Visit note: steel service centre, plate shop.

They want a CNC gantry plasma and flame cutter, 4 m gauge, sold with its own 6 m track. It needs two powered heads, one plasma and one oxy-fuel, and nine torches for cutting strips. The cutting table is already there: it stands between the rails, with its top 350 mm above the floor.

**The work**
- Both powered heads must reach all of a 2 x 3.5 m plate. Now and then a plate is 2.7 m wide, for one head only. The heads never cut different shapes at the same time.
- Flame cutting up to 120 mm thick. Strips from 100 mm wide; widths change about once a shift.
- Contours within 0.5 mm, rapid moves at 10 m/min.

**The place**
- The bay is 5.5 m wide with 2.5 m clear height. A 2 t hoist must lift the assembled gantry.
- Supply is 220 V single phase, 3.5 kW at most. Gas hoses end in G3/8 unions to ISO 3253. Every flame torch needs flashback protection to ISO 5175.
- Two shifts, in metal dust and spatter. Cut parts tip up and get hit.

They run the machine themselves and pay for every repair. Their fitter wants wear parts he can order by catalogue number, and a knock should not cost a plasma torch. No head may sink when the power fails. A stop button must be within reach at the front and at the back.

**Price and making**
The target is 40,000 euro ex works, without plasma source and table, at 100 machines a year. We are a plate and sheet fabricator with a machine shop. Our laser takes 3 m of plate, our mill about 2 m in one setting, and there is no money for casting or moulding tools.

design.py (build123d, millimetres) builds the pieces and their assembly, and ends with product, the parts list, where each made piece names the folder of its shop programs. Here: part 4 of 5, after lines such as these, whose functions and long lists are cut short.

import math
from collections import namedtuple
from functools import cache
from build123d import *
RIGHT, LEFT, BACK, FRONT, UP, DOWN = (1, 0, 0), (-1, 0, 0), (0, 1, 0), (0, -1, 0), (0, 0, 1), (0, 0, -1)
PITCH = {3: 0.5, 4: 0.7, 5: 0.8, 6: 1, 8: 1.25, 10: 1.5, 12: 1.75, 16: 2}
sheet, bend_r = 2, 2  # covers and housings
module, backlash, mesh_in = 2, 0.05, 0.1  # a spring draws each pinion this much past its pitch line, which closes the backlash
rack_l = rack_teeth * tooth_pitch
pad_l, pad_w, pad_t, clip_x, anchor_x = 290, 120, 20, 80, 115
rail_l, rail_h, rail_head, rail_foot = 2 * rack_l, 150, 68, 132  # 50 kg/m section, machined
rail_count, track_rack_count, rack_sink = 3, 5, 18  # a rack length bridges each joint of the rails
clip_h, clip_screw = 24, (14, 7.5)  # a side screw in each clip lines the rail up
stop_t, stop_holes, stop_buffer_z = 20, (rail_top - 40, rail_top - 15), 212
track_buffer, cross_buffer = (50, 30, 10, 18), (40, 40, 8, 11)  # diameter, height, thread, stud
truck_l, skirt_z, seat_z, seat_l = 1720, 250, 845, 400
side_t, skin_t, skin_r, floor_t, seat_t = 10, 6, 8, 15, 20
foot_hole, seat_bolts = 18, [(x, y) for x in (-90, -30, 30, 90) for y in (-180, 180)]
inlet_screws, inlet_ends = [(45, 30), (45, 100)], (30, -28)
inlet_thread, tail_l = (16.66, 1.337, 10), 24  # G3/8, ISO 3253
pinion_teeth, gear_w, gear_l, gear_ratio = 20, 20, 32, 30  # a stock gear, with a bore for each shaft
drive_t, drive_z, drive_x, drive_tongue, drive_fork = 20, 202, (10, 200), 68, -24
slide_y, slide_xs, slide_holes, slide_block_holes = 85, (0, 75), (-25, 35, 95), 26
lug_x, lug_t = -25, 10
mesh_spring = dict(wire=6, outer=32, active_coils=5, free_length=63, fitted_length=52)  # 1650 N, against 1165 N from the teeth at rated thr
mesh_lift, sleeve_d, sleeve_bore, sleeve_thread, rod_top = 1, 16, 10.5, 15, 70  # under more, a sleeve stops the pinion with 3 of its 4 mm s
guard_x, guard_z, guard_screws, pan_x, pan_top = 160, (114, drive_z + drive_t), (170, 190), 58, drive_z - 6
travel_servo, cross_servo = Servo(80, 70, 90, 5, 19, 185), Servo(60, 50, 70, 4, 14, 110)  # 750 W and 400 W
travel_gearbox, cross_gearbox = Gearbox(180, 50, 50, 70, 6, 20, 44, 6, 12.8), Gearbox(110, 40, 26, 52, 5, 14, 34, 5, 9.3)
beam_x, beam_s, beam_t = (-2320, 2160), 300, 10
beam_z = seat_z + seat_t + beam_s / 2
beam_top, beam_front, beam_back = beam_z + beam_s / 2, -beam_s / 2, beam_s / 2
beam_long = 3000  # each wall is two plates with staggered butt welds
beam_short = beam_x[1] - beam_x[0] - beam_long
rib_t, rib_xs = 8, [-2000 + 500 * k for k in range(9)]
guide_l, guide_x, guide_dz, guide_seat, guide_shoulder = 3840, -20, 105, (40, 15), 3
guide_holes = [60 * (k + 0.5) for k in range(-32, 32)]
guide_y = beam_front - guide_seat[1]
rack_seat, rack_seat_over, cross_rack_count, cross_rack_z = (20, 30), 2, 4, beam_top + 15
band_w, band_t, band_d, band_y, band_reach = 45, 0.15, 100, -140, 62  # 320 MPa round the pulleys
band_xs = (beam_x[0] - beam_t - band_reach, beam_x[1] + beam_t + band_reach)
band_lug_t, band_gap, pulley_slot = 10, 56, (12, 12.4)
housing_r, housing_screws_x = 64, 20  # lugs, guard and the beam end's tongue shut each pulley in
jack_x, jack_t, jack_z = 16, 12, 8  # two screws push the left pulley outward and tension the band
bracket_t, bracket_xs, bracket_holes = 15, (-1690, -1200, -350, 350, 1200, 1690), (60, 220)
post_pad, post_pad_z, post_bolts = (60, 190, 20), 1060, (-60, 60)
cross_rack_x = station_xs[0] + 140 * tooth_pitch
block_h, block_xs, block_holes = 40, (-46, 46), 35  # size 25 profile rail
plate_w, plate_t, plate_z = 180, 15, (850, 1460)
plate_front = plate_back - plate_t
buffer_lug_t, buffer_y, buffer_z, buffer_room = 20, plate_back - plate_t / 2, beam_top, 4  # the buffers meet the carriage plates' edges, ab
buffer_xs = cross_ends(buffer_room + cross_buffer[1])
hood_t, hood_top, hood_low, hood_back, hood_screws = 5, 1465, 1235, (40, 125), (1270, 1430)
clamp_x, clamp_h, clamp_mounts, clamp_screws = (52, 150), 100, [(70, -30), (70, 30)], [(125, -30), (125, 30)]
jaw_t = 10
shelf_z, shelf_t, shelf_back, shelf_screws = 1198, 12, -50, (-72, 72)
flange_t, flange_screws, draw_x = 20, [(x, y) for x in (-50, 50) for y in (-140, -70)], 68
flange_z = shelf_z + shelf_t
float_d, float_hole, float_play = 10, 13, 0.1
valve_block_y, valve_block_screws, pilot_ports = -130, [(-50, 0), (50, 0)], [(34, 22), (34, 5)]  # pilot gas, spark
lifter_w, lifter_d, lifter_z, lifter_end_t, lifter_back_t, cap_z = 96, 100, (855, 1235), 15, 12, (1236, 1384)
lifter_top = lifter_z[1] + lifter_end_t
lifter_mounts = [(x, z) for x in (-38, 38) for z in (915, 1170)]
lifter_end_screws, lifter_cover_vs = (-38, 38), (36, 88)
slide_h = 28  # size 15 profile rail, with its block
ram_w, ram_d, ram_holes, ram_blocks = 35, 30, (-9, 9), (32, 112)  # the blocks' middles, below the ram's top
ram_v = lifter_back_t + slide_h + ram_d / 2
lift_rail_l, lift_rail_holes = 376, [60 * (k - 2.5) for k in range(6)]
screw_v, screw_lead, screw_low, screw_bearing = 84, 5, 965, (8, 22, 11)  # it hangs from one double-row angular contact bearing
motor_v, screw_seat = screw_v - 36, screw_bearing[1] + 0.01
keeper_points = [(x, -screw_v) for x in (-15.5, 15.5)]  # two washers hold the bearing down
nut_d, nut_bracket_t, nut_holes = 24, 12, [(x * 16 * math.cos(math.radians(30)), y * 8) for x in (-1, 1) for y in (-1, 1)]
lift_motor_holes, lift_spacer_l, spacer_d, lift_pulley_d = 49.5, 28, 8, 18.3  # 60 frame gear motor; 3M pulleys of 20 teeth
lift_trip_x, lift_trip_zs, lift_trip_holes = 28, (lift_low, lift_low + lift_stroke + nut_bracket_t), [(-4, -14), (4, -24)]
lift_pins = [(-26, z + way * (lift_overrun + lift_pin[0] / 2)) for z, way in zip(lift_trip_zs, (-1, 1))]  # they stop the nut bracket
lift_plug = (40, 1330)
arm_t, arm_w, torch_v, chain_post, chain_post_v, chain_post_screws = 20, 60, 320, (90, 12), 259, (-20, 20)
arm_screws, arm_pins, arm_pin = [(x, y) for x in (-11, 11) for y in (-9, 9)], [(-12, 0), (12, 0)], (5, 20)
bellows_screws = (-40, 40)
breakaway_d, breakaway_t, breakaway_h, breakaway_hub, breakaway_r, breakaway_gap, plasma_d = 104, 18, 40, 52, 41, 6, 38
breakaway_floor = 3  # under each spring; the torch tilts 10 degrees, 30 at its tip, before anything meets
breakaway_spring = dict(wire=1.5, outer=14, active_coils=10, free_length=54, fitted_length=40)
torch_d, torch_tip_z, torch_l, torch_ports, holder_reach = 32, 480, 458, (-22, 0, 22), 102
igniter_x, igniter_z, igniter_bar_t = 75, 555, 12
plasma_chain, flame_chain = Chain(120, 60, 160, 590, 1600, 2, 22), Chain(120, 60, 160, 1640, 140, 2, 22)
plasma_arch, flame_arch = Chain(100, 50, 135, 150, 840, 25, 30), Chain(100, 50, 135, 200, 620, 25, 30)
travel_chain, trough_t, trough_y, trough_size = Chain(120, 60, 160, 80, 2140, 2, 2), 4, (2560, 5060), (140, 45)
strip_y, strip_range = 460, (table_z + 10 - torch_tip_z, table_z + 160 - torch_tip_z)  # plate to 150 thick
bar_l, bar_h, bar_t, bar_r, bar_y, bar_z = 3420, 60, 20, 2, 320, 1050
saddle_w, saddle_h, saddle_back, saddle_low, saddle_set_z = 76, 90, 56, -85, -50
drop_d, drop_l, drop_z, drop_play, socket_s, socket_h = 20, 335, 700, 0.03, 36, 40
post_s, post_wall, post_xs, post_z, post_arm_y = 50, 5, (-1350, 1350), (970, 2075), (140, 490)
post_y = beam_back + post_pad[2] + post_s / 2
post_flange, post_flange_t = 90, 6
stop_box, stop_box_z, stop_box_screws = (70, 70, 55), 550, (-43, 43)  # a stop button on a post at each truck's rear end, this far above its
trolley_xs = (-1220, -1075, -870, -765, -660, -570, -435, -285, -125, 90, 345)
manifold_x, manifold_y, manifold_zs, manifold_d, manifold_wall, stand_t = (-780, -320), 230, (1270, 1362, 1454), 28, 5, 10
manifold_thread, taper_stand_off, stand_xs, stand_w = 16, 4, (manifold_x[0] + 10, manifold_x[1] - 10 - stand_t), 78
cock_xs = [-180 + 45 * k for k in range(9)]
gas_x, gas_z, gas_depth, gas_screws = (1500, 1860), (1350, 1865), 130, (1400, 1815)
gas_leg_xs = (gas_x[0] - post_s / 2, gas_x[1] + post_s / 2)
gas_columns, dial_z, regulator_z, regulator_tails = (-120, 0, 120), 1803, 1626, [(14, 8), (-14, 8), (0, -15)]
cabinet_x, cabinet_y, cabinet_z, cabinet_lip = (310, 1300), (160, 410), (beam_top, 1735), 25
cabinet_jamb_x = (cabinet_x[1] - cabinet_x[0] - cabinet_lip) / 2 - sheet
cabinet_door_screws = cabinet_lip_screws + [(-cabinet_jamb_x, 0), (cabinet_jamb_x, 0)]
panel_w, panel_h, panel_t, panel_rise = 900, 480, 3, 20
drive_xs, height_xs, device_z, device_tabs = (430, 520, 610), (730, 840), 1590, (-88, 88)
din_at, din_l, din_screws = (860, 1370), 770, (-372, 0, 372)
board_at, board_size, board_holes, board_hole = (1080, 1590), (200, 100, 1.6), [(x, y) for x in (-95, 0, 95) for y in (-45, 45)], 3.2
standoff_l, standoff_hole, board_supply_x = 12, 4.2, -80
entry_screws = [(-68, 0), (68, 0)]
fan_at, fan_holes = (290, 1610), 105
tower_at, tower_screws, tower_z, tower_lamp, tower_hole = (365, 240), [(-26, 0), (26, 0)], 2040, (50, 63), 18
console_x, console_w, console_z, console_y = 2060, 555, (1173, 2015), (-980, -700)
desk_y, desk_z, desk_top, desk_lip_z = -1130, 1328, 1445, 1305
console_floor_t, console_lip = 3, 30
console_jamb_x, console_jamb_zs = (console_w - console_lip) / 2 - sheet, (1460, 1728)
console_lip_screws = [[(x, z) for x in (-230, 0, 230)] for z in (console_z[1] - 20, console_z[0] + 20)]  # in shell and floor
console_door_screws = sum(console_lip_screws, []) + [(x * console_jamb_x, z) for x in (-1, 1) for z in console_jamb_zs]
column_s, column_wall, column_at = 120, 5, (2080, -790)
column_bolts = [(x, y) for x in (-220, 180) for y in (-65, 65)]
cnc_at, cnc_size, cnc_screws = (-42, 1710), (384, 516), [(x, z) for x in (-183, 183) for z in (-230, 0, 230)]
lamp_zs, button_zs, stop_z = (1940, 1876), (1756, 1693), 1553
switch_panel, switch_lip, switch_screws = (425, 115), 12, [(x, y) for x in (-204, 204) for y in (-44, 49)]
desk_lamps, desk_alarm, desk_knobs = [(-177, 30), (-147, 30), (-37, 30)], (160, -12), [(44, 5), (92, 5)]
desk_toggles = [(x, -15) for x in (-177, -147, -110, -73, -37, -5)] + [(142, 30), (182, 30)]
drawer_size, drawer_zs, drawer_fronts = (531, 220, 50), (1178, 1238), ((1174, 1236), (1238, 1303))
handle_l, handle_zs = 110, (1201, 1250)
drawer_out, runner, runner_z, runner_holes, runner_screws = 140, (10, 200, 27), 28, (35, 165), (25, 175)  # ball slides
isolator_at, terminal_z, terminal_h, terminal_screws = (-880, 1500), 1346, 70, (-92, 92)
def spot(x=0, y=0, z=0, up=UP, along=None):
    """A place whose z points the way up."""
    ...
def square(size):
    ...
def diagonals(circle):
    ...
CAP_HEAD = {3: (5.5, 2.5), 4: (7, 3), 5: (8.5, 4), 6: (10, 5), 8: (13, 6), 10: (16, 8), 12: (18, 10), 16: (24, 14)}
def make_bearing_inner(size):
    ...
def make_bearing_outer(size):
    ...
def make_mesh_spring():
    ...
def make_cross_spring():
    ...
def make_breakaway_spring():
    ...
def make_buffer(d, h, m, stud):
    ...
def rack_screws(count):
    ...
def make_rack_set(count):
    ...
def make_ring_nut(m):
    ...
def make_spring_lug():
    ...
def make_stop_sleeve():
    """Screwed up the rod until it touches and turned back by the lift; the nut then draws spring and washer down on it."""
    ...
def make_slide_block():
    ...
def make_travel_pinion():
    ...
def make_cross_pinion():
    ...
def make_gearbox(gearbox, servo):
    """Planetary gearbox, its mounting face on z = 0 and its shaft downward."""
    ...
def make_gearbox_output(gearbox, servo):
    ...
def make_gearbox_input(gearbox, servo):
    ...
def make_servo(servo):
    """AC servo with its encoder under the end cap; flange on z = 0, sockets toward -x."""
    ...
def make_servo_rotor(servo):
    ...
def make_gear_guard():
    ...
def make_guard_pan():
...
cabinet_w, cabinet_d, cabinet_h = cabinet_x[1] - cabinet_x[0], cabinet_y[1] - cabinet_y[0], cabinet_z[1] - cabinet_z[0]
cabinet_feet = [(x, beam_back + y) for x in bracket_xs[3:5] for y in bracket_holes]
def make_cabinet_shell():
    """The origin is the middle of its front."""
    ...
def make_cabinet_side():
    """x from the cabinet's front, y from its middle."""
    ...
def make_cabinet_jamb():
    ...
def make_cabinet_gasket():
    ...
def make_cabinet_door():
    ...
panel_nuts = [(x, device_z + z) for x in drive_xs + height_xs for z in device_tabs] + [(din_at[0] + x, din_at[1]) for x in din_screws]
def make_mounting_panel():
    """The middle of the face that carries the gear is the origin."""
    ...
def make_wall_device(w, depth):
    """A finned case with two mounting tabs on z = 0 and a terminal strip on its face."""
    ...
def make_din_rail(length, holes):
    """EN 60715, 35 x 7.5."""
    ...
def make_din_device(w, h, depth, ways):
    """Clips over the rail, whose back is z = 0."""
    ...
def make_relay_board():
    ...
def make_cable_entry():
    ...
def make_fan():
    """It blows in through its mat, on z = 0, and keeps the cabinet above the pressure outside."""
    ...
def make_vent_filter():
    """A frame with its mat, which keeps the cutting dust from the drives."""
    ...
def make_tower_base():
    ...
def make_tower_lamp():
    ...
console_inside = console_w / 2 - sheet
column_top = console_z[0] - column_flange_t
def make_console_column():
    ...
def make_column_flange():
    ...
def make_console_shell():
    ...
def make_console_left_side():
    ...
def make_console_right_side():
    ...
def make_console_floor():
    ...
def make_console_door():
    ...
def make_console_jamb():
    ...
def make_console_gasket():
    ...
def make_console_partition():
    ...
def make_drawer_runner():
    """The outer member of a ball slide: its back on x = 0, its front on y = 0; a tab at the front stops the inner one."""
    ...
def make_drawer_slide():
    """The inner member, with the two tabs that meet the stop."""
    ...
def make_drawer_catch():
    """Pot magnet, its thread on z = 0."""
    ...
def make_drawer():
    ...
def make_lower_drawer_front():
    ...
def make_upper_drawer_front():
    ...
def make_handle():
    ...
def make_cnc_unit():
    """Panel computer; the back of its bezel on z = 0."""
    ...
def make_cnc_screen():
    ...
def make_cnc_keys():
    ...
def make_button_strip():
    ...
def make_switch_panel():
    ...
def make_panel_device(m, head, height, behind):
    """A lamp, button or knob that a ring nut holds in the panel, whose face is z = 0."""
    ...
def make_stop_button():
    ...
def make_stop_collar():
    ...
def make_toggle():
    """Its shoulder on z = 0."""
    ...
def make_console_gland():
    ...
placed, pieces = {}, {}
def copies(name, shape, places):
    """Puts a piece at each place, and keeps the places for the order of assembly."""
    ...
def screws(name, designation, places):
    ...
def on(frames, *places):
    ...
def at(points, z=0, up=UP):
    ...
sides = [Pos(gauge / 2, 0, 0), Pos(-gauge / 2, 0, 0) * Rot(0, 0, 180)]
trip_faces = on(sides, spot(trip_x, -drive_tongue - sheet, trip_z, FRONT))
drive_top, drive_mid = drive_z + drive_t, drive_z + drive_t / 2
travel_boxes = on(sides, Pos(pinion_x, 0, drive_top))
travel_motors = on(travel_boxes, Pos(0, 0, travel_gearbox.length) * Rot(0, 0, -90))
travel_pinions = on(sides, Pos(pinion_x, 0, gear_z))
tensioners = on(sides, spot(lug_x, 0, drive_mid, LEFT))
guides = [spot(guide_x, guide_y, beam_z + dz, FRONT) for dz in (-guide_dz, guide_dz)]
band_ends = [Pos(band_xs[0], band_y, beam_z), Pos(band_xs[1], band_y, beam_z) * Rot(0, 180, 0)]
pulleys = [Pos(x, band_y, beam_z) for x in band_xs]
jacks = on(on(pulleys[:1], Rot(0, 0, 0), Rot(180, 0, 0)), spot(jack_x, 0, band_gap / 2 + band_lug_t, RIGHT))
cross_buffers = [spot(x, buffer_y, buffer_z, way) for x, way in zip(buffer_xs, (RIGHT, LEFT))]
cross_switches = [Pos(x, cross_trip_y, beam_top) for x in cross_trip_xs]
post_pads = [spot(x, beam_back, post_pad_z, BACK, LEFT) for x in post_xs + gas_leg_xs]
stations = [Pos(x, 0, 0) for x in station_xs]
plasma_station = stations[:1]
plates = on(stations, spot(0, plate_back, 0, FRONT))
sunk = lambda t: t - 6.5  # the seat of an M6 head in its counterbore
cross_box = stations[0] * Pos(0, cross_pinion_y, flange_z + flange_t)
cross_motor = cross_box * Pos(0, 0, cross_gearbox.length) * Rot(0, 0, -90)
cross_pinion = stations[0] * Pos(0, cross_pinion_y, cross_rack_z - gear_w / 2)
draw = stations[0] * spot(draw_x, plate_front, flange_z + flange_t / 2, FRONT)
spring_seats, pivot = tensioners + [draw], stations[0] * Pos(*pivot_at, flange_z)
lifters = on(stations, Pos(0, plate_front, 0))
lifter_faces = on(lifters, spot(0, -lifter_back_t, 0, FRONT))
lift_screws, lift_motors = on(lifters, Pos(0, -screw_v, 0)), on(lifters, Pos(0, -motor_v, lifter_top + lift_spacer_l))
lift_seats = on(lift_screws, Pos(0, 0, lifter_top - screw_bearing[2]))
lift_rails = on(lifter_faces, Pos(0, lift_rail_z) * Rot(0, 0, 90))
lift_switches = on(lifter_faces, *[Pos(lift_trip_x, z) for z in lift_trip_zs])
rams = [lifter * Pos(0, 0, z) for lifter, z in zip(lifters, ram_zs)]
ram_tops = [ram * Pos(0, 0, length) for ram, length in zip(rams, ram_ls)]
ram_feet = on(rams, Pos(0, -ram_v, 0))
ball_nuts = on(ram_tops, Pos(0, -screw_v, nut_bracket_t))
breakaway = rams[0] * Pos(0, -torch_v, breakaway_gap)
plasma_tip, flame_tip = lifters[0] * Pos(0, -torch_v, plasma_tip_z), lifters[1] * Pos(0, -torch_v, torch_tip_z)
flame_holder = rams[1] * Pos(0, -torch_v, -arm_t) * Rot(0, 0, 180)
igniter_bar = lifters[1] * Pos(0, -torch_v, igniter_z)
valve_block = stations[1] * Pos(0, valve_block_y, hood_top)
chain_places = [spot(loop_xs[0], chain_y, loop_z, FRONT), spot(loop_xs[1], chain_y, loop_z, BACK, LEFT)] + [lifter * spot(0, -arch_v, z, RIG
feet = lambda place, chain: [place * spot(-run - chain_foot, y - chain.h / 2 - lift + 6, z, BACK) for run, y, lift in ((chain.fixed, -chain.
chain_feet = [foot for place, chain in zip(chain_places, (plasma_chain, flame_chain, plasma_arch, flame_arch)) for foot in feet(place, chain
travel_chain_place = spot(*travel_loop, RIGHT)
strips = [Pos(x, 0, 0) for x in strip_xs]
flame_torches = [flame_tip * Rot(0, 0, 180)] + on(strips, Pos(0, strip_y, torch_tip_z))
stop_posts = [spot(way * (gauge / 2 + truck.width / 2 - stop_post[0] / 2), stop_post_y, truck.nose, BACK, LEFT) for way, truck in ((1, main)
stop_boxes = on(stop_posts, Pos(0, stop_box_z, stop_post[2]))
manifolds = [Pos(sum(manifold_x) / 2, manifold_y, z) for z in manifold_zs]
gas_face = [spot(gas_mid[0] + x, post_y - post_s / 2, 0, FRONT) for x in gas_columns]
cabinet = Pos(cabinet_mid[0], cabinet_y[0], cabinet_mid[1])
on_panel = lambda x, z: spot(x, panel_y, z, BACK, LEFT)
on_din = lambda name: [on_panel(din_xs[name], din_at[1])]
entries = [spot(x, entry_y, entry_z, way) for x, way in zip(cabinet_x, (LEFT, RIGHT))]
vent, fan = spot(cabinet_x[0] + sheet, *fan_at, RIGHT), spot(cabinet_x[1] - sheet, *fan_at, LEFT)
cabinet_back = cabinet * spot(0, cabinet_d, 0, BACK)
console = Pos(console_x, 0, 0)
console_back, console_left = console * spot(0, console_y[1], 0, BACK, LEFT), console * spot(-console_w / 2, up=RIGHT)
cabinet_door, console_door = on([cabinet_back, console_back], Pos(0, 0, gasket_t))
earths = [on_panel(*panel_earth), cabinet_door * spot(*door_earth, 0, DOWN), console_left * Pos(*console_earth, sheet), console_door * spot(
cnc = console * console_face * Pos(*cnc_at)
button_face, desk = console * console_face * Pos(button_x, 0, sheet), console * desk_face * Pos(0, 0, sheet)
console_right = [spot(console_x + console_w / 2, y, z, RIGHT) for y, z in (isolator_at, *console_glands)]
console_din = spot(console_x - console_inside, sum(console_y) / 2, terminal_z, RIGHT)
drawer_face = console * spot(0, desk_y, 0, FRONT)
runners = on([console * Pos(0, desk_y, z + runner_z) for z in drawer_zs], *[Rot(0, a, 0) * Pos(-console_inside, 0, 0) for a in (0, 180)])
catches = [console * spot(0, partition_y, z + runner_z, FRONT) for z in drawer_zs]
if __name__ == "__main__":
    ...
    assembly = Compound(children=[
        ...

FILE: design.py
        *copies("Travel gearbox output", make_gearbox_output(travel_gearbox, travel_servo), travel_boxes),  # Travel gearbox output
        *copies("Travel gearbox input", make_gearbox_input(travel_gearbox, travel_servo), travel_boxes),  # Travel gearbox input
        *screws("Travel gearbox screw", "ISO4762 M6x30", on(travel_boxes, *at(diagonals(travel_gearbox.circle), -drive_t, DOWN))),  # Travel gearbox screw
        *copies("Travel motor", make_servo(travel_servo), travel_motors),  # Travel motor
        *copies("Travel rotor", make_servo_rotor(travel_servo), on(travel_motors, Rot(0, 0, 90))),  # Travel rotor
        *screws("Travel motor screw", "ISO4762 M5x20", on(travel_motors, *at(diagonals(travel_servo.circle), 8))),  # Travel motor screw
        *copies("Travel pinion", make_travel_pinion(), travel_pinions),  # Travel pinion
        *screws("Travel pinion screw with thread lock", "ISO4026 M6x6", on(travel_pinions, spot(0, travel_gearbox.shaft / 2 + 5.99, (gear_w + gear_l) / 2, BACK))),  # Travel pinion screw with thread lock
        *copies("Spring lug", make_spring_lug(), on(sides, spot(lug_x, 0, drive_mid, RIGHT))),  # Spring lug
        *copies("Mesh spring", make_mesh_spring(), tensioners),  # Mesh spring
        *copies("Cross spring", make_cross_spring(), [draw]),  # Cross spring
        *copies("Stop sleeve", make_stop_sleeve(), on(spring_seats, spot(z=mesh_spring["fitted_length"], up=DOWN))),  # Stop sleeve
        *screws("Spring washer", "ISO7093 M10", on(spring_seats, Pos(0, 0, mesh_spring["fitted_length"]))),  # Spring washer
        *screws("Spring rod with thread lock", "ROD M10x120", on(spring_seats, Pos(0, 0, rod_top))),  # Spring rod with thread lock
        *screws("Spring nut", "ISO4032 M10", on(spring_seats, Pos(0, 0, mesh_spring["fitted_length"] + 2.5))),  # Spring nut
        *screws("Spring lock nut", "ISO4035 M10", on(spring_seats, Pos(0, 0, mesh_spring["fitted_length"] + 10.9))),  # Spring lock nut
        *copies("Gear guard", make_gear_guard(), sides),  # Gear guard
        *copies("Guard pan", make_guard_pan(), sides),  # Guard pan
        *screws("Guard screw", "ISO7380 M5x10", on(sides, *[spot(x, way[1] * (drive_tongue + sheet), drive_mid, way) for way in (FRONT, BACK) for x in guard_screws])),  # Guard screw
        *copies("Travel limit switch", make_limit_switch(), trip_faces),  # Travel limit switch
        *screws("Travel switch screw", "ISO4762 M4x30", on(trip_faces, Pos(0, -18, 22), Pos(0, 18, 22))),  # Travel switch screw
        *screws("Travel switch nut", "CLINCH M4", on(trip_faces, *at([(0, -18), (0, 18)], -sheet, DOWN))),  # Travel switch nut

        *copies("Long web", make_long_web(), [spot(beam_x[0], beam_front + beam_t, beam_z, FRONT), spot(beam_x[1], beam_back - beam_t, beam_z, BACK, LEFT)]),  # Long web
        *copies("Short web", make_short_web(), [spot(beam_x[0] + beam_long, beam_front + beam_t, beam_z, FRONT), spot(beam_x[1] - beam_long, beam_back - beam_t, beam_z, BACK, LEFT)]),  # Short web
        *copies("Long top", make_long_top(), [Pos(beam_x[0], 0, beam_top - beam_t)]),  # Long top
        *copies("Short top", make_short_top(), [Pos(beam_x[0] + beam_long, 0, beam_top - beam_t)]),  # Short top
        *copies("Long bottom", make_long_bottom(), [Pos(beam_x[0] + beam_short, 0, seat_z + seat_t)]),  # Long bottom
        *copies("Short bottom", make_short_bottom(), [Pos(beam_x[0], 0, seat_z + seat_t)]),  # Short bottom
        *copies("Beam rib", make_beam_rib(), [spot(x - rib_t / 2, 0, beam_z, RIGHT) for x in rib_xs]),  # Beam rib
        *copies("Beam end", make_beam_end(), [spot(x, 0, beam_z, RIGHT) for x in (beam_x[0] - beam_t, beam_x[1])]),  # Beam end
        *copies("Beam foot", make_beam_foot(), on(sides, Pos(0, 0, seat_z))),  # Beam foot
        *screws("Beam bolt", "ISO4017 M16x40", on(sides, *at(seat_bolts, seat_z + seat_t))),  # Beam bolt
        *copies("Guide seat", make_guide_seat(), on(guides, *[Pos(way * guide_l / 4, 0, -guide_seat[1]) for way in (-1, 1)])),  # Guide seat
        *copies("Guide rail", make_guide_rail(), guides),  # Guide rail
        *screws("Guide rail screw", "ISO4762 M6x25", on(guides, *[Pos(x, 0, 13) for x in guide_holes])),  # Guide rail screw
        *copies("Rack seat", make_rack_seat(), [spot(cross_rack_x + way * rack_l, beam_front, cross_rack_z, BACK) for way in (-1, 1)]),  # Rack seat
        *copies("Cross rack", make_rack_set(cross_rack_count), [spot(cross_rack_x, beam_front + rack_seat[0], cross_rack_z, BACK)]),  # Cross rack
        *screws("Cross rack screw", "ISO10642 M6x30", [spot(cross_rack_x + x, beam_front, cross_rack_z, FRONT) for x in rack_screws(cross_rack_count)]),  # Cross rack screw
        *copies("Pulley lug", make_pulley_lug(), on(band_ends, Pos(0, 0, -band_gap / 2 - band_lug_t), Pos(0, 0, band_gap / 2))),  # Pulley lug
        *copies("Band pulley", make_band_pulley(), pulleys),  # Band pulley
        *copies("Pulley sleeve", make_pulley_sleeve(), pulleys),  # Pulley sleeve
        *screws("Pulley bolt", "ISO4762 M12x90", on(pulleys, Pos(0, 0, band_gap / 2 + band_lug_t))),  # Pulley bolt
        *screws("Pulley nut", "ISO4032 M12", on(pulleys, spot(z=-band_gap / 2 - band_lug_t, up=DOWN) * Rot(0, 0, 30))),  # Pulley nut
        *copies("Jack block", make_jack_block(), jacks),  # Jack block
        *screws("Jack screw", "ISO4017 M8x25", on(jacks, Pos(0, jack_z, CAP_HEAD[12][0] / 2 + 25 - jack_x))),  # Jack screw
        *copies("Steel band", make_steel_band(), [Pos(sum(band_xs) / 2, band_y, beam_z)]),  # Steel band
        *copies("Pulley guard", make_pulley_guard(), band_ends),  # Pulley guard
        *screws("Pulley guard screw", "ISO7380 M5x10", on(band_ends, *[spot(x, way[1] * (housing_r + sheet), z, way) for way in (FRONT, BACK) for x, z in housing_screws])),  # Pulley guard screw
        *copies("Buffer lug", make_buffer_lug(), [spot(x, buffer_y, buffer_z, RIGHT) for x in (buffer_xs[0] - buffer_lug_t, buffer_xs[1])]),  # Buffer lug
        *copies("Cross buffer", make_buffer(*cross_buffer), cross_buffers),  # Cross buffer
        *copies("Cross limit switch", make_cross_switch(), cross_switches),  # Cross limit switch
        *screws("Cross switch screw", "ISO4762 M4x30", on(cross_switches, Pos(-18, 0, 22), Pos(18, 0, 22))),  # Cross switch screw
        *copies("Rear bracket", make_rear_bracket(), [spot(x, beam_back, bar_z, RIGHT) for x in bracket_xs]),  # Rear bracket
        *copies("Post pad", make_post_pad(), post_pads),  # Post pad
        *copies("Manifold stand", make_manifold_stand(), [spot(x, beam_back, beam_top, RIGHT) for x in stand_xs]),  # Manifold stand

        *copies("Guide block", make_guide_block(), on(stations, *[spot(x, guide_y, beam_z + dz, FRONT) for x in block_xs for dz in (-guide_dz, guide_dz)])),  # Guide block
        *copies("Carriage plate", make_carriage_plate(), plates),  # Carriage plate
        *screws("Guide block screw", "ISO4762 M6x16", on(plates, *at(block_screws, sunk(plate_t)))),  # Guide block screw
        *copies("Band clamp", make_band_clamp(), on(plates, Pos(0, beam_z, -clamp_t))),  # Band clamp
        *screws("Band clamp screw", "ISO4762 M6x20", on(on(plates, Pos(0, beam_z)), *at(clamp_mounts, sunk(plate_t)))),  # Band clamp screw
        *copies("Clamp jaw", make_clamp_jaw(), on(plates, Pos(0, beam_z, -clamp_t - band_t - jaw_t))),  # Clamp jaw
        *screws("Clamp jaw screw", "ISO4762 M6x25", on(on(plates, Pos(0, beam_z)), *at(clamp_screws))),  # Clamp jaw screw
        *copies("Motor shelf", make_motor_shelf(), on(plasma_station, Pos(0, 0, shelf_z))),  # Motor shelf
        *screws("Shelf screw", "ISO4762 M6x20", on(plates[:1], *[Pos(x, shelf_z + shelf_t / 2, sunk(plate_t)) for x in (*shelf_screws, 0)])),  # Shelf screw
        *copies("Motor flange", make_motor_flange(), [cross_box * Pos(0, 0, -flange_t)]),  # Motor flange
        *screws("Pivot pin", "ISO2338 16x32", [pivot * Pos(0, 0, -shelf_t)]),  # Pivot pin
        *copies("Pivot bush", make_pivot_bush(), [pivot]),  # Pivot bush
        *copies("Flange sleeve", make_flange_sleeve(), on(plasma_station, *at(flange_screws, flange_z))),  # Flange sleeve
        *screws("Flange washer", "ISO7093 M6", on(plasma_station, *at(flange_screws, flange_z + flange_t + float_play))),  # Flange washer
        *screws("Flange screw", "ISO4762 M6x30", on(plasma_station, *at(flange_screws, flange_z + flange_t + float_play + 1.6))),  # Flange screw
        *copies("Cross gearbox", make_gearbox(cross_gearbox, cross_servo), [cross_box]),  # Cross gearbox
        *copies("Cross gearbox output", make_gearbox_output(cross_gearbox, cross_servo), [cross_box]),  # Cross gearbox output
        *copies("Cross gearbox input", make_gearbox_input(cross_gearbox, cross_servo), [cross_box]),  # Cross gearbox input
        *screws("Cross gearbox screw", "ISO4762 M5x30", on([cross_box], *at(diagonals(cross_gearbox.circle), -flange_t, DOWN))),  # Cross gearbox screw
        *copies("Cross motor", make_servo(cross_servo), [cross_motor]),  # Cross motor
        *copies("Cross rotor", make_servo_rotor(cross_servo), [cross_motor * Rot(0, 0, 90)]),  # Cross rotor
        *screws("Cross motor screw", "ISO4762 M4x20", on([cross_motor], *at(diagonals(cross_servo.circle), 8))),  # Cross motor screw

        *copies("Cross pinion", make_cross_pinion(), [cross_pinion]),  # Cross pinion
        *screws("Cross pinion screw with thread lock", "ISO4026 M5x8", [cross_pinion * spot(0, cross_gearbox.shaft / 2 + 7.99, (gear_w + gear_l) / 2, BACK)]),  # Cross pinion screw with thread lock
        *copies("Hood top", make_hood_top(), on(stations, Pos(0, 0, hood_top - hood_t))),  # Hood top
        *copies("Hood side", make_hood_side(), on(stations, *[spot(x, 0, 0, RIGHT) for x in (-plate_w / 2 - sheet, plate_w / 2)])),  # Hood side
        *screws("Hood screw", "ISO7380 M5x10", on(stations, *[spot(way[0] * (plate_w / 2 + sheet), plate_front + plate_t / 2, z, way) for way in (LEFT, RIGHT) for z in hood_screws])),  # Hood screw
        *copies("Valve block", make_valve_block(), [valve_block]),  # Valve block
        *screws("Valve block screw", "ISO4762 M5x10", on([valve_block], *at(valve_block_screws, 5))),  # Valve block screw

        *copies("Lifter back", make_lifter_back(), on(lifters, spot(up=FRONT))),  # Lifter back
        *screws("Lifter screw", "ISO4762 M6x16", on(lifter_faces, *at(lifter_mounts, sunk(0)))),  # Lifter screw
        *copies("Lifter top", make_lifter_top(), on(lifters, Pos(0, 0, lifter_z[1]))),  # Lifter top
        *copies("Lifter bottom", make_lifter_bottom(), on(lifters, Pos(0, 0, lifter_z[0] - lifter_end_t))),  # Lifter bottom
        *screws("Lifter top screw", "ISO4762 M5x25", on(lifters, *at(lifter_edge_holes, lifter_top))),  # Lifter top screw
        *screws("Lifter bottom screw", "ISO4762 M5x25", on(lifters, *at(lifter_edge_holes, lifter_z[0] - lifter_end_t, DOWN))),  # Lifter bottom screw
        *copies("Lift rail", make_lift_rail(), lift_rails),  # Lift rail
        *screws("Lift rail screw", "ISO4762 M4x20", on(lift_rails, *[Pos(z, 0, 9) for z in lift_rail_holes])),  # Lift rail screw
        *copies("Lift block", make_slide_block(), on(ram_tops, *[spot(0, -lifter_back_t, -z, FRONT, UP) for z in ram_blocks])),  # Lift block
        *screws("Lift stop pin", "ISO2338 8x40", on(lifter_faces, *at(lift_pins, -lifter_back_t))),  # Lift stop pin
        *copies("Ram", make_ram(), ram_feet[:1]),  # Ram
        *copies("Short ram", make_short_ram(), ram_feet[1:]),  # Short ram
        *screws("Ram screw", "ISO4762 M4x35", on(on(ram_tops, spot(0, -ram_v - ram_d / 2, 0, FRONT)), *at(ram_screws))),  # Ram screw
        *copies("Nut bracket", make_nut_bracket(), ram_tops),  # Nut bracket
        *screws("Nut bracket screw", "ISO4762 M6x16", on(ram_tops, *[Pos(x, -ram_v, sunk(nut_bracket_t)) for x in ram_holes])),  # Nut bracket screw
        *copies("Ball nut", make_ball_nut(), ball_nuts),  # Ball nut
        *screws("Ball nut screw", "ISO4762 M4x16", on(ball_nuts, *at(nut_holes, 8))),  # Ball nut screw
        *copies("Ball screw", make_ball_screw(), lift_screws),  # Ball screw
        *copies("Screw bearing inner", make_bearing_inner(screw_bearing), lift_seats),  # Screw bearing inner
        *copies("Screw bearing outer", make_bearing_outer(screw_bearing), lift_seats),  # Screw bearing outer
        *screws("Keeper washer", "ISO7093 M4", on(lifters, *at(keeper_points, lifter_top))),  # Keeper washer
        *screws("Keeper screw", "ISO7380 M4x10", on(lifters, *at(keeper_points, lifter_top + 1))),  # Keeper screw
        *copies("Screw pulley", make_lift_pulley(), on(lift_screws, Pos(0, 0, lifter_top))),  # Screw pulley
        *screws("Screw pulley nut with thread lock", "ISO4035 M8", on(lift_screws, Pos(0, 0, lifter_top + 18))),  # Screw pulley nut with thread lock
        *copies("Motor pulley", make_lift_pulley(), on(lift_motors, Pos(0, 0, -lift_spacer_l))),  # Motor pulley
        *copies("Lift belt", make_lift_belt(), on(lifters, Pos(0, -(motor_v + screw_v) / 2, lifter_top + 10.5) * Rot(0, 0, 90))),  # Lift belt
        *copies("Motor spacer", make_motor_spacer(), on(lifters, *at(lift_motor_points, lifter_top))),  # Motor spacer
        *copies("Lift motor", make_lift_motor(), lift_motors),  # Lift motor
        *copies("Lift motor shaft", make_lift_motor_shaft(), lift_motors),  # Lift motor shaft
        *screws("Lift motor screw", "ISO4762 M4x70", on(lift_motors, *at(square(lift_motor_holes), 30))),  # Lift motor screw
        *copies("Lift limit switch", make_lift_switch(), lift_switches),  # Lift limit switch
        *screws("Lift switch screw", "ISO4762 M3x16", on(lift_switches, *at(lift_trip_holes, 10))),  # Lift switch screw
        *copies("Lifter plug", make_lifter_plug(), on(plates, spot(*lift_plug, 0, DOWN))),  # Lifter plug
        *copies("Lifter cover", make_lifter_cover(), lifters),  # Lifter cover
        *screws("Lifter cover screw", "ISO7380 M4x10", on(lifters, *[spot(way[0] * (lifter_w / 2 + sheet), -v, lifter_z[0] - lifter_end_t / 2, way) for way in (LEFT, RIGHT) for v in lifter_cover_vs])),  # Lifter cover screw
        *copies("Lifter cap", make_lifter_cap(), on(lifters, spot(0, -1 - cap_d, sum(cap_z) / 2, BACK))),  # Lifter cap
        *screws("Lifter cap screw", "ISO7380 M4x12", on(lifters, *[spot(way[0] * (lifter_w / 2 + 2 * sheet), -v, lifter_top - lifter_end_t / 2, way) for way in (LEFT, RIGHT) for v in lifter_cover_vs])),  # Lifter cap screw
        *copies("Bellows", make_bellows(), ram_feet[:1]),  # Bellows
        *screws("Bellows screw", "ISO4762 M4x10", on(rams[:1], *[Pos(x, -ram_v, 2) for x in bellows_screws]) + on(lifters[:1], *[spot(x, -ram_v, lifter_z[0] - lifter_end_t - 2, DOWN) for x in bellows_screws])),  # Bellows screw

        *copies("Plasma arm", make_plasma_arm(), on(rams[:1], Pos(0, 0, -arm_t))),  # Plasma arm
        *copies("Flame arm", make_flame_arm(), on(rams[1:], Pos(0, 0, -arm_t))),  # Flame arm
        *screws("Arm dowel", "ISO2338 5x20", on(ram_feet, *at(arm_pins, -arm_pin[1] / 2))),  # Arm dowel
        *screws("Arm screw", "ISO4762 M6x30", on(ram_feet, *at(arm_screws, -arm_t, DOWN))),  # Arm screw
        *copies("Plasma chain post", make_plasma_chain_post(), on(rams[:1], spot(0, -chain_post_v, 0, FRONT))),  # Plasma chain post
        *copies("Flame chain post", make_flame_chain_post(), on(rams[1:], spot(0, -chain_post_v, 0, FRONT))),  # Flame chain post
        *screws("Chain post screw", "ISO4762 M6x30", on(rams, *[spot(x, -chain_post_v, -arm_t, DOWN) for x in chain_post_screws])),  # Chain post screw
        *copies("Breakaway ring", make_breakaway_ring(), [breakaway]),  # Breakaway ring
        *copies("Cone point with thread lock", make_cone_point(), on([breakaway], *at(cone_points, 5, DOWN))),  # Cone point with thread lock
        *copies("Breakaway spring", make_breakaway_spring(), on([breakaway], *at(spring_points, breakaway_floor))),  # Breakaway spring
        *screws("Breakaway washer", "ISO7093 M5", on([breakaway], *at(spring_points, breakaway_floor + breakaway_spring["fitted_length"]))),  # Breakaway washer
        *screws("Breakaway screw with thread lock", "ISO4762 M5x60", on([breakaway], *at(spring_points, breakaway_floor + breakaway_spring["fitted_length"] + 1.2))),  # Breakaway screw with thread lock
        *copies("Proximity switch", make_proximity_switch(), on([breakaway], *at(sensor_points, sensor_gap - breakaway_gap))),  # Proximity switch
        *screws("Proximity switch nut", "ISO4035 M8x1", on([breakaway], *at(sensor_points, breakaway_t))),  # Proximity switch nut
        *copies("Plasma torch", make_plasma_torch(), [plasma_tip]),  # Plasma torch
        *copies("Plasma cap", make_plasma_cap(), [plasma_tip]),  # Plasma cap
        *screws("Torch set screw", "ISO4026 M6x8", on([breakaway * breakaway_set_way], *[spot(plasma_d / 2 + 8, 0, z, RIGHT) for z in breakaway_set_zs])),  # Torch set screw
        *copies("Flame holder", make_flame_holder(), [flame_holder]),  # Flame holder
        *screws("Flame holder screw", "ISO4762 M8x25", [flame_holder * spot(0, -holder_reach, -12, DOWN)]),  # Flame holder screw
        *copies("Flame torch", make_flame_torch(), flame_torches[:1]),  # Flame torch
        *copies("Igniter bar", make_igniter_bar(), [igniter_bar]),  # Igniter bar
        *copies("Igniter", make_igniter(), [igniter_bar * Pos(igniter_x, 0, 0)]),  # Igniter
        *copies("Height probe", make_height_probe(), on(lifters[1:], Pos(0, -torch_v, 0))),  # Height probe
        *screws("Igniter set screw", "ISO4026 M5x10", on([igniter_bar], *igniter_set_screws)),  # Igniter set screw

        *copies("Plasma drag chain", make_drag_chain(plasma_chain), chain_places[0:1]),  # Plasma drag chain
        *copies("Flame drag chain", make_drag_chain(flame_chain), chain_places[1:2]),  # Flame drag chain
        *copies("Plasma lift chain", make_drag_chain(plasma_arch), chain_places[2:3]),  # Plasma lift chain
        *copies("Flame lift chain", make_drag_chain(flame_arch), chain_places[3:4]),  # Flame lift chain
        *screws("Chain screw", "ISO4762 M5x12", chain_feet),  # Chain screw
        *copies("Travel chain", make_drag_chain(travel_chain), [travel_chain_place]),  # Travel chain
        *screws("Travel chain screw", "ISO4762 M5x10", feet(travel_chain_place, travel_chain)[::-1]),  # Travel chain screw

        *copies("Strip bar", make_strip_bar(), [spot(0, bar_y, bar_z, BACK, LEFT)]),  # Strip bar
        *screws("Strip bar screw", "ISO10642 M8x35", [spot(x, bar_y + bar_t, bar_z, BACK) for x in bracket_xs[1:-1]]),  # Strip bar screw
        *screws("Saddle stop screw", "ISO4762 M8x35", [spot(x, bar_y + bar_t, bar_z, BACK) for x in (bracket_xs[0], bracket_xs[-1])]),  # Saddle stop screw
        *copies("Strip saddle", make_strip_saddle(), on(strips, Pos(0, bar_y, bar_z))),  # Strip saddle
        *copies("Clamp knob", make_star_knob(), on(strips, spot(0, bar_y + bar_t, bar_z, BACK))),  # Clamp knob
        *copies("Drop rod", make_drop_rod(), on(strips, Pos(0, drop_y, drop_z))),  # Drop rod
        *screws("Drop rod screw", "ISO10642 M8x25", on(strips, spot(0, bar_y + saddle_back, bar_z + saddle_set_z, BACK))),  # Drop rod screw
        *copies("Strip holder", make_strip_holder(), on(strips, Pos(0, strip_y, drop_z))),  # Strip holder
        *screws("Strip holder screw", "ISO10642 M8x25", on(strips, spot(0, drop_y - socket_s / 2, drop_z + drop_holes[0], FRONT))),  # Strip holder screw
        *copies("Strip torch", make_flame_torch(), flame_torches[1:]),  # Strip torch
        *copies("Fuel arrester", make_arrester(True), on(flame_torches, Pos(torch_ports[0], 0, torch_l))),  # Fuel arrester
        *copies("Oxygen arrester", make_arrester(False), on(flame_torches, *[Pos(x, 0, torch_l) for x in torch_ports[1:]])),  # Oxygen arrester
        *copies("Festoon post", make_festoon_post(), [Pos(x, post_y, 0) for x in post_xs]),  # Festoon post
        *copies("Post flange", make_post_flange(), [Pos(x, post_y, post_z[1] - post_flange_t) for x in post_xs]),  # Post flange
        *copies("Festoon arm", make_festoon_arm(), [spot(x, 0, post_z[1] + post_s / 2, BACK) for x in post_xs]),  # Festoon arm
        *copies("Arm cap", make_arm_cap(), [spot(x, post_arm_y[0], post_z[1] + post_s / 2, FRONT) for x in post_xs]),  # Arm cap
        *copies("Stop post", make_stop_post(), stop_posts),  # Stop post
        *copies("Stop box", make_stop_box(), stop_boxes),  # Stop box
        *screws("Stop box screw", "ISO7380 M5x10", on(stop_boxes, *[Pos(0, z, 4) for z in stop_box_screws])),  # Stop box screw
        *copies("Gas leg", make_gas_leg(), [Pos(x, post_y, 0) for x in gas_leg_xs]),  # Gas leg
        *screws("Post bolt", "ISO4762 M10x20", on(post_pads, *[Pos(0, z, post_pad[2] + post_wall) for z in post_bolts])),  # Post bolt
        *copies("Festoon track", make_festoon_track(), [Pos(0, strip_y, post_z[1])]),  # Festoon track
        *screws("Festoon screw", "ISO7380 M8x16", [spot(x, strip_y, post_z[1] - sheet, DOWN) for x in post_xs]),  # Festoon screw
        *screws("Festoon nut", "ISO4032 M8", [Pos(x, strip_y, post_z[1] + post_wall) for x in post_xs]),  # Festoon nut
        *copies("Hose trolley", make_trolley(), [Pos(x, strip_y, post_z[1]) for x in trolley_xs]),  # Hose trolley
        *copies("Manifold", make_manifold(), manifolds),  # Manifold
        *screws("Manifold set screw", "ISO4026 M5x25", [spot(x + stand_t / 2, manifold_y + manifold_d / 2 + 25, z, BACK) for z in manifold_zs for x in stand_xs]),  # Manifold set screw
        *copies("Gas cock", make_gas_cock(), on(manifolds, *[Pos(x, 0, manifold_d / 2) for x in cock_xs])),  # Gas cock
        *copies("Manifold plug", make_manifold_plug(), on(manifolds, spot(-manifold_l / 2 - taper_stand_off, up=LEFT))),  # Manifold plug
        *copies("Solenoid valve", make_solenoid_valve(), on(manifolds, spot(manifold_l / 2 + taper_stand_off, up=RIGHT))),  # Solenoid valve
        *copies("Gas panel", make_gas_panel(), [spot(gas_mid[0], post_y - post_s / 2, gas_mid[1], BACK)]),  # Gas panel
        *screws("Gas panel screw", "ISO7380 M5x10", [spot(x + way[0] * sheet, post_y, z, way) for x, way in zip(gas_x, (RIGHT, LEFT)) for z in gas_screws]),  # Gas panel screw
        *copies("Gas gauge", make_gas_gauge(), on(gas_face, Pos(0, dial_z))),  # Gas gauge
        *copies("Gauge nut", make_ring_nut(22), on(gas_face, spot(0, dial_z, -sheet, DOWN))),  # Gauge nut
        *copies("Regulator", make_regulator(), on(gas_face, Pos(0, regulator_z, -sheet))),  # Regulator
        *copies("Regulator cap", make_regulator_cap(), on(gas_face, Pos(0, regulator_z))),  # Regulator cap

        *copies("Cabinet shell", make_cabinet_shell(), [cabinet]),  # Cabinet shell
        *copies("Cabinet side", make_cabinet_side(), [cabinet * spot(x, up=RIGHT) for x in (-cabinet_w / 2, cabinet_w / 2 - sheet)]),  # Cabinet side
        *copies("Mounting panel", make_mounting_panel(), [cabinet * Pos(0, sheet + panel_rise, 0)]),  # Mounting panel
        *screws("Mounting nut", "CLINCH M4", [on_panel(x, z) * spot(z=-panel_t, up=DOWN) for x, z in panel_nuts]),  # Mounting nut
        *screws("Earth stud", "STUD M5x12", [face * Pos(0, 0, -t) for face, t in zip(earths, (panel_t, sheet, sheet, sheet))]),  # Earth stud
        *screws("Earth nut", "ISO4032 M5", earths),  # Earth nut
        *screws("Cabinet bolt", "ISO4762 M8x16", at(cabinet_feet, cabinet_z[0] + sheet)),  # Cabinet bolt
        *copies("Cabinet jamb", make_cabinet_jamb(), on([cabinet_back], *[Pos(way * cabinet_jamb_x, 0, -sheet) for way in (-1, 1)])),  # Cabinet jamb
        *copies("Cabinet gasket", make_cabinet_gasket(), [cabinet_back]),  # Cabinet gasket
        *copies("Cabinet door", make_cabinet_door(), [cabinet_door]),  # Cabinet door
        *screws("Cabinet door screw", "ISO7380 M5x10", on([cabinet_door], *at(cabinet_door_screws, sheet))),  # Cabinet door screw
        *screws("Cabinet door nut", "CLINCH M5", on([cabinet_back], *at(cabinet_door_screws, -sheet, DOWN))),  # Cabinet door nut
        *copies("Servo drive", make_wall_device(70, 170), [on_panel(x, device_z) for x in drive_xs]),  # Servo drive
        *copies("Height controller", make_wall_device(90, 130), [on_panel(x, device_z) for x in height_xs]),  # Height controller
        *screws("Device screw", "ISO7380 M4x10", on([on_panel(x, device_z) for x in drive_xs + height_xs], *[Pos(0, z, 3) for z in device_tabs])),  # Device screw
        *copies("Cabinet DIN rail", make_din_rail(din_l, din_screws), [on_panel(*din_at)]),  # Cabinet DIN rail
        *screws("DIN rail screw", "ISO7380 M4x8", on([on_panel(*din_at)], *[Pos(x, 0, 1) for x in din_screws])),  # DIN rail screw
        *copies("Breaker", make_din_device(18, 84, 75, 2), on_din("breaker")),  # Breaker
        *copies("Mains filter", make_din_device(45, 84, 75, 3), on_din("filter")),  # Mains filter
        *copies("Contactor", make_din_device(45, 84, 90, 4), on_din("contactor")),  # Contactor
        *copies("Power supply", make_din_device(63, 120, 115, 4), on_din("supply")),  # Power supply
        *copies("Safety relay", make_din_device(22.5, 100, 115, 3), on_din("safety")),  # Safety relay
        *copies("Fuse terminals", make_din_device(48, 60, 60, 6), on_din("fuses")),  # Fuse terminals
        *copies("Terminal row", make_din_device(416, 50, 48, 80), on_din("terminals")),  # Terminal row
        *copies("Console terminal row", make_din_device(166, terminal_h, 48, 32), [console_din]),  # Console terminal row
        *screws("Board standoff", "STANDOFF M3x12", on([on_panel(*board_at)], *at(board_holes, -panel_t))),  # Board standoff
        *copies("Relay board", make_relay_board(), [on_panel(*board_at) * Pos(0, 0, standoff_l - panel_t)]),  # Relay board
        *screws("Board screw", "ISO4762 M3x8", on([on_panel(*board_at)], *at(board_holes, standoff_l - panel_t + board_size[2]))),  # Board screw
        *copies("Cable entry", make_cable_entry(), entries),  # Cable entry
        *screws("Cable entry screw", "ISO4762 M5x16", on(entries, *at(entry_screws, 10))),  # Cable entry screw
        *screws("Cable entry nut", "CLINCH M5", on(entries, *at(entry_screws, -sheet, DOWN))),  # Cable entry nut
        *copies("Fan", make_fan(), [fan]),  # Fan
        *copies("Vent filter", make_vent_filter(), [vent]),  # Vent filter
        *screws("Fan screw", "ISO7380 M4x12", on([vent, fan], *at(square(fan_holes), -sheet, DOWN))),  # Fan screw
        *copies("Tower base", make_tower_base(), [Pos(*tower_at, cabinet_z[1])]),  # Tower base
        *screws("Tower screw", "ISO4762 M5x10", on([Pos(*tower_at, cabinet_z[1])], *at(tower_screws, 5))),  # Tower screw
        *screws("Tower nut", "CLINCH M5", on([Pos(*tower_at, cabinet_z[1])], *at(tower_screws, -sheet, DOWN))),  # Tower nut
        *copies("Green tower lamp", make_tower_lamp(), [Pos(*tower_at, tower_z)]),  # Green tower lamp
        *copies("Amber tower lamp", make_tower_lamp(), [Pos(*tower_at, tower_z + tower_lamp[1])]),  # Amber tower lamp
        *copies("Red tower lamp", make_tower_lamp(), [Pos(*tower_at, tower_z + 2 * tower_lamp[1])]),  # Red tower lamp

        *copies("Console column", make_console_column(), [Pos(*column_at, 0)]),  # Console column
        *copies("Column flange", make_column_flange(), [Pos(*column_at, column_top)]),  # Column flange
        *copies("Console shell", make_console_shell(), [console]),  # Console shell
        *copies("Console floor", make_console_floor(), [console]),  # Console floor
        *copies("Console left side", make_console_left_side(), [console_left]),  # Console left side
        *copies("Console right side", make_console_right_side(), [console * spot(console_inside, up=RIGHT)]),  # Console right side
        *copies("Console partition", make_console_partition(), [console]),  # Console partition
        *copies("Console jamb", make_console_jamb(), on([console_back], *[Pos(way * console_jamb_x, 0, -sheet) for way in (-1, 1)])),  # Console jamb
        *copies("Console gasket", make_console_gasket(), [console_back]),  # Console gasket
        *screws("Console bolt", "ISO4762 M8x12", on([Pos(*column_at, 0)], *at(column_bolts, console_z[0] + console_floor_t))),  # Console bolt
        *copies("Console door", make_console_door(), [console_door]),  # Console door
        *screws("Console door screw", "ISO7380 M5x10", on([console_door], *at(console_door_screws, sheet))),  # Console door screw
        *screws("Console door nut", "CLINCH M5", on([console_back], *[spot(x, z, -console_floor_t if (x, z) in console_lip_screws[1] else -sheet, DOWN) for x, z in console_door_screws])),  # Console door nut
        *copies("Drawer runner", make_drawer_runner(), runners),  # Drawer runner
        *copies("Drawer slide", make_drawer_slide(), runners),  # Drawer slide
        *screws("Runner screw", "ISO7380 M4x6", on(runners, *[spot(-sheet, y, 0, LEFT) for y in runner_holes])),  # Runner screw
        *screws("Drawer slide screw", "ISO7380 M4x6", on(runners, *[spot(runner[0] + sheet, y, 0, RIGHT) for y in runner_screws])),  # Drawer slide screw
        *copies("Drawer catch", make_drawer_catch(), catches),  # Drawer catch
        *screws("Catch screw", "ISO7380 M4x6", on(catches, spot(z=-sheet, up=DOWN))),  # Catch screw
        *copies("Drawer", make_drawer(), on([console], *[Pos(0, desk_y + drawer_size[1] / 2, z) for z in drawer_zs])),  # Drawer
        *copies("Lower drawer front", make_lower_drawer_front(), [drawer_face]),  # Lower drawer front
        *copies("Upper drawer front", make_upper_drawer_front(), [drawer_face]),  # Upper drawer front
        *copies("Handle", make_handle(), on([drawer_face], *[Pos(0, z, sheet) for z in handle_zs])),  # Handle
        *screws("Handle screw", "ISO7380 M4x12", on([drawer_face], *[spot(x * handle_l / 2, z, -sheet, DOWN) for z in handle_zs for x in (-1, 1)])),  # Handle screw
        *copies("CNC unit", make_cnc_unit(), [cnc]),  # CNC unit
        *copies("CNC screen", make_cnc_screen(), [cnc]),  # CNC screen
        *copies("CNC keys", make_cnc_keys(), [cnc]),  # CNC keys
        *screws("CNC screw", "ISO4762 M4x8", on([cnc], *at(cnc_screws, -sheet, DOWN))),  # CNC screw
        *copies("Button strip", make_button_strip(), [button_face * Pos(0, 0, -sheet)]),  # Button strip
        *copies("Switch panel", make_switch_panel(), [desk * Pos(0, 0, -sheet)]),  # Switch panel
        *screws("Switch panel screw", "ISO7380 M4x8", on([desk], *at(switch_screws))),  # Switch panel screw
        *screws("Switch panel nut", "CLINCH M4", on([desk], *at(switch_screws, -2 * sheet, DOWN))),  # Switch panel nut
        *copies("Green lamp", make_panel_device(12, 20, 7, 25), [button_face * Pos(0, lamp_zs[0])] + on([desk], *at(desk_lamps))),  # Green lamp
        *copies("Red lamp", make_panel_device(12, 20, 7, 25), [button_face * Pos(0, lamp_zs[1]), desk * Pos(*desk_alarm)]),  # Red lamp
        *copies("Speed knob", make_panel_device(12, 34, 20, 25), on([desk], *at(desk_knobs))),  # Speed knob
        *copies("Lamp nut", make_ring_nut(12), on([button_face], *[spot(0, z, -2 * sheet, DOWN) for z in lamp_zs]) + on([desk], *at([*desk_lamps, desk_alarm, *desk_knobs], -sheet, DOWN))),  # Lamp nut
        *copies("Start button", make_panel_device(22, 34, 12, 40), [button_face * Pos(0, button_zs[0])]),  # Start button
        *copies("Off button", make_panel_device(22, 34, 12, 40), [button_face * Pos(0, button_zs[1])]),  # Off button
        *copies("Stop collar", make_stop_collar(), [button_face * Pos(0, stop_z)]),  # Stop collar
        *copies("Emergency stop button", make_stop_button(), [button_face * Pos(0, stop_z, 1.5)] + on(stop_boxes, Pos(0, 0, stop_box[2]))),  # Emergency stop button
        *copies("Main switch", make_panel_device(22, 62, 58, 50), console_right[:1]),  # Main switch
        *copies("Console gland", make_console_gland(), console_right[1:]),  # Console gland
        *copies("Button nut", make_ring_nut(22), on([button_face], *[spot(0, z, -2 * sheet, DOWN) for z in (*button_zs, stop_z)]) + on(console_right, spot(z=-sheet, up=DOWN))),  # Button nut
        *copies("Toggle switch", make_toggle(), on([desk], *at(desk_toggles, -sheet))),  # Toggle switch
        *copies("Toggle nut", make_ring_nut(6), on([desk], *at(desk_toggles))),  # Toggle nut
        *copies("Console DIN rail", make_din_rail(200, terminal_screws), [console_din]),  # Console DIN rail
        *screws("DIN rail stud", "STUD M4x10", on([console_din], *[Pos(x, 0, -sheet) for x in terminal_screws])),  # DIN rail stud
        *screws("DIN rail nut", "ISO4032 M4", on([console_din], *[Pos(x, 0, 1) for x in terminal_screws])),  # DIN rail nut
    ])

    def each(names, k=0, of=1):
        """The copies of the pieces named; with k and of, the k-th of so many equal shares."""
        return [f"{name}-{n + 1}" for name in names.split(", ") for n in range(k * len(placed[name]) // of, (k + 1) * len(placed[name]) // of)]

    def made(names, material, finish, **more):
        pieces.update({name: {"folder": name.lower().replace(" ", "_"), "material": material, "finish": finish, **more} for name in names.split(", ")})

    def bought(name, unit, material, finish, grams=None, threads=(), **more):
        pieces[name] = {"bought": unit, "material": material, "finish": finish, **({"grams": grams} if grams else {}), **({"threads": list(threads)} if threads else {}), **more}

    def thread(d, z0, z1, male=True, points=((0, 0),), pitch=None, face=Pos()):
        return [{"male": male, "d": d, "pitch": pitch or PITCH[d], "from": list((face * Pos(*p, z0)).position), "to": list((face * Pos(*p, z1)).position)} for p in points]

    STEEL, SHEET, ALLOY = "mild steel S235", "steel DC01", "aluminium 6061-T6"
    DARK, SLATE, YELLOW, ZINC, SILVER = "#343d40 paint", "#42484a paint", "#e0ac0c paint", "zinc steel", "aluminium"
    truck_plates = lambda kind: ", ".join(f"{kind} truck {part}" for part in ("side", "outer side", "skin", "end", "floor", "seat", "deck"))
    made(truck_plates("Main") + ", " + truck_plates("Idle") + ", Roller bridge, Spring lug, Console column, Column flange, Stop post", STEEL, DARK)
    made("Long web, Short web, Long top, Short top, Long bottom, Short bottom, Beam rib, Beam end, Beam foot, Guide seat, Rack seat, Pulley lug, Jack block, Buffer lug, Rear bracket, Post pad, Manifold stand, Festoon post, Post flange, Festoon arm, Arm cap", STEEL, YELLOW)
    made("Pulley guard", SHEET, YELLOW)
    made("Motor hatch", SHEET, DARK)
    made("Main nose cover, Idle nose cover", SHEET, "#f0dc14 paint")
    made("Inlet plate", STEEL, "#f0dc14 paint")
    made("Rail pad, End stop, Limit cam, Chain trough, Tow arm, Gas leg", STEEL, DARK)
    made("Fishplate, Wheel cheek, Drive plate, Axle ring, Stop sleeve, Flange sleeve", STEEL, "blackened steel")
    made("Band clamp, Clamp jaw, Motor shelf, Drop rod", STEEL, ZINC)
    made("Strip bar", STEEL, "steel")
    made("Axle", "steel C45", "steel")
    made("Ram, Short ram", "steel C45", "chrome")
    made("Wheel", "alloy steel 42CrMo4", "steel")
    made("Scraper", "brass C260", "brass")
    made("Manifold", "brass C360", "brass")
    made("Mesh spring, Cross spring, Breakaway spring", "spring steel", "blackened steel")
    made("Carriage plate, Motor flange, Lifter back, Lifter top, Lifter bottom, Nut bracket, Motor spacer, Plasma arm, Flame arm, Plasma chain post, Flame chain post, Breakaway ring, Igniter bar", ALLOY, SILVER)
    made("Strip saddle", "aluminium 6063-T6", SILVER)
    made("Lifter cover", "aluminium 5052-H32", SILVER)
    made("Lifter cap, Button strip, Switch panel", "aluminium 5052-H32", "#e6e8e8 paint")
    made("Hood top", STEEL, "#2b2e30 paint")
    made("Hood side, Gear guard, Guard pan", SHEET, "#2b2e30 paint")
    made("Drawer", SHEET, "black paint")
    made("Gas panel, Cabinet shell, Cabinet side, Cabinet jamb, Cabinet door, Mounting panel, Console shell, Console partition, Console jamb, Console floor, Console left side, Console right side, Console door, Lower drawer front, Upper drawer front", SHEET, SLATE)
    made("Relay board", "FR4", "green")

    bought("Rail", "machined crane rail 50 kg/m U71Mn, drilled for rack, dowel and fishplates", "steel C45", "steel", threads=[t for way in (FRONT, BACK) for z in stop_holes for t in thread(10, 0, -20, False, face=spot(0, way[1] * rail_l / 2, z - pad_t, way))])
    for name, count in (("Track rack", track_rack_count), ("Cross rack", cross_rack_count)):
        bought(name, f"spur rack module 2, 20 x 20, hardened, set of {count} matched lengths", "steel C45", "steel", None, thread(6, 0, 12, False, [(x, 0) for x in rack_screws(count)]))
    bought("Rail clip", "forged adjustable rail clip M12", STEEL, "blackened steel", None, thread(8, 0, -30, False, [clip_screw], face=spot(18, up=RIGHT)))
    bought("Cheek shim", "laminated peel shim 140 x 25 x 1", "stainless steel 304", "stainless steel")
    for name, (d, h, m, stud), kind, material, grams in (("Track buffer", track_buffer, "rubber", "rubber NR", 110), ("Cross buffer", cross_buffer, "90 Shore A polyurethane", "TPU", 80)):
        bought(name, f"{kind} buffer {d} x {h} with M{m} stud", material, "black rubber", grams, thread(m, 0, -stud))
    bought("Side roller", "cam follower KRE35, sealed, eccentric", "bearing steel 100Cr6", "steel", 180, thread(16, 15.5, 32.5, pitch=1.5))
    for part, name in (("Wheel", "ball bearing 6207-2RS C3"), ("Screw", "double-row angular contact ball bearing 30/8-2RS, 8 x 22 x 11")):
        for ring in ("inner", "outer"):
            bought(f"{part} bearing {ring}", name, "bearing steel 100Cr6", "steel")
    for name in ("Spring washer", "Flange washer", "Keeper washer", "Breakaway washer"):
        pieces[name] |= {"material": STEEL, "finish": ZINC}
    for name, unit, finish in (("Fuel inlet coupling", "bulkhead fuel gas union, G3/8 left-hand to ISO 3253, body M22x1", "brass"), ("Inlet coupling", "bulkhead oxygen union, G3/8 right-hand to ISO 3253, body M22x1", "brass"),
                               ("Mains inlet", "circular power inlet M22x1, 250 V 25 A, two poles and earth, keyed", "nickel"),
                               ("Plasma inlet", "insulated plasma lead connector M22x1, 130 A with air", "black plastic"), ("Signal inlet", "circular connector M22x1, 7 poles, keyed", "nickel")):
        ends = [t for z in inlet_ends for t in thread(inlet_thread[0], z, z - math.copysign(inlet_thread[2] + 1, z), pitch=inlet_thread[1]) if finish == "brass"]
        bought(name, unit, "brass C360", finish, 70, ends + thread(22, 0, -16, pitch=1))
    for name, hand in (("Fuel hose tail", "left"), ("Oxygen hose tail", "right")):
        bought(name, f"hose nipple with union nut, G3/8 {hand}-hand to ISO 3253", "brass C360", "brass", None, thread(inlet_thread[0], -inlet_thread[2], 0, False, pitch=inlet_thread[1]))
    for name, m in (("Inlet nut", 22), ("Gland nut", 22), ("Gauge nut", 22), ("Button nut", 22), ("Lamp nut", 12)):
        bought(name, f"panel nut M{m}x1", "brass C360", "nickel", None, thread(m, 0, 4, False, pitch=1))
    for rail, rider, grams in (("Slide rail", "Slide block", 230), ("Lift rail", "Lift block", 540)):
        bought(rail, "profile rail guide size 15", "bearing steel 100Cr6", "steel", grams)
        bought(rider, "profile rail guide size 15", "bearing steel 100Cr6", "steel", 180, thread(4, slide_h, slide_h - 7, False, square(slide_block_holes)))
    bought("Pivot bush", "sintered bronze bush 16 x 20 x 20", "sintered bronze", "bronze")
    bought("Guide rail", "profile rail guide size 25", "bearing steel 100Cr6", "steel", 12350)
    bought("Guide block", "profile rail guide size 25", "bearing steel 100Cr6", "steel", 510, thread(6, block_h, block_h - 9, False, square(block_holes)))

    for axis, box, servo, watts, torque, grams in (("Travel", travel_gearbox, travel_servo, 750, 2.4, (2200, 1300, 200, 2200, 700)), ("Cross", cross_gearbox, cross_servo, 400, 1.3, (800, 400, 100, 1000, 300))):
        unit, motor = f"long-nose planetary gearbox {servo.flange} frame 30:1", f"AC servo motor {watts} W 220 V {torque} N m 3000 rpm with 17 bit encoder"
        bought(f"{axis} gearbox", unit, ALLOY, SILVER, grams[0], thread(box.screw, 0, 12, False, diagonals(box.circle)) + thread(servo.screw, box.length, box.length - 14, False, diagonals(servo.circle)))
        bought(f"{axis} gearbox output", unit, "steel C45", "steel", grams[1])
        bought(f"{axis} gearbox input", unit, "steel C45", "steel", grams[2])
        bought(f"{axis} motor", motor, ALLOY, "black paint", grams[3])
        bought(f"{axis} rotor", motor, "steel C45", "steel", grams[4])
        bought(f"{axis} pinion", f"hardened spur gear module {module}, {pinion_teeth} teeth, {gear_w} wide, with hub, keyway and finished bore {box.shaft}", "alloy steel 42CrMo4", "steel", None,
               thread(box.screw, 0, box.shaft / 2 - 17, False, face=spot(0, 17, (gear_w + gear_l) / 2, BACK)))
    bought("Travel limit switch", "limit switch with adjustable roller lever, 24 V, normally closed", "zinc", "#2468c0 paint", 150)
    bought("Cross limit switch", "inductive limit switch, 8 mm range, 24 V, normally closed", "zinc", "#2468c0 paint", 90)
    bought("Lift limit switch", "flat inductive limit switch, 5 mm range on all metals, 24 V, normally closed", "PBT-GF30", "black plastic", 15)
    bought("Junction box", "junction box 80 x 100 x 55, IP65, with glands and four terminals", "PC", "#c8ccd0 plastic", 160)
    bought("Band pulley", "flanged idler pulley 100 x 46 with sealed ball bearings", ALLOY, SILVER, 950)
    bought("Pulley sleeve", "flanged idler pulley 100 x 46 with sealed ball bearings", "bearing steel 100Cr6", "steel", 140)
    bought("Steel band", "stainless drive band 45 x 0.15", "stainless spring steel 301", "stainless steel", flexible=True)
    bought("Valve block", "triple gas solenoid valve 24 V 3 x 8 W, normally closed, with flashback arresters, 3 W pilot valve and 3 W ignition coil", "brass CW617N", "#2b2e30 paint", 2200)
    bought("Ball screw", "ball screw 1205, lead 5", "steel C45", "steel", 250, thread(8, lifter_top + 17, lifter_top + 24))
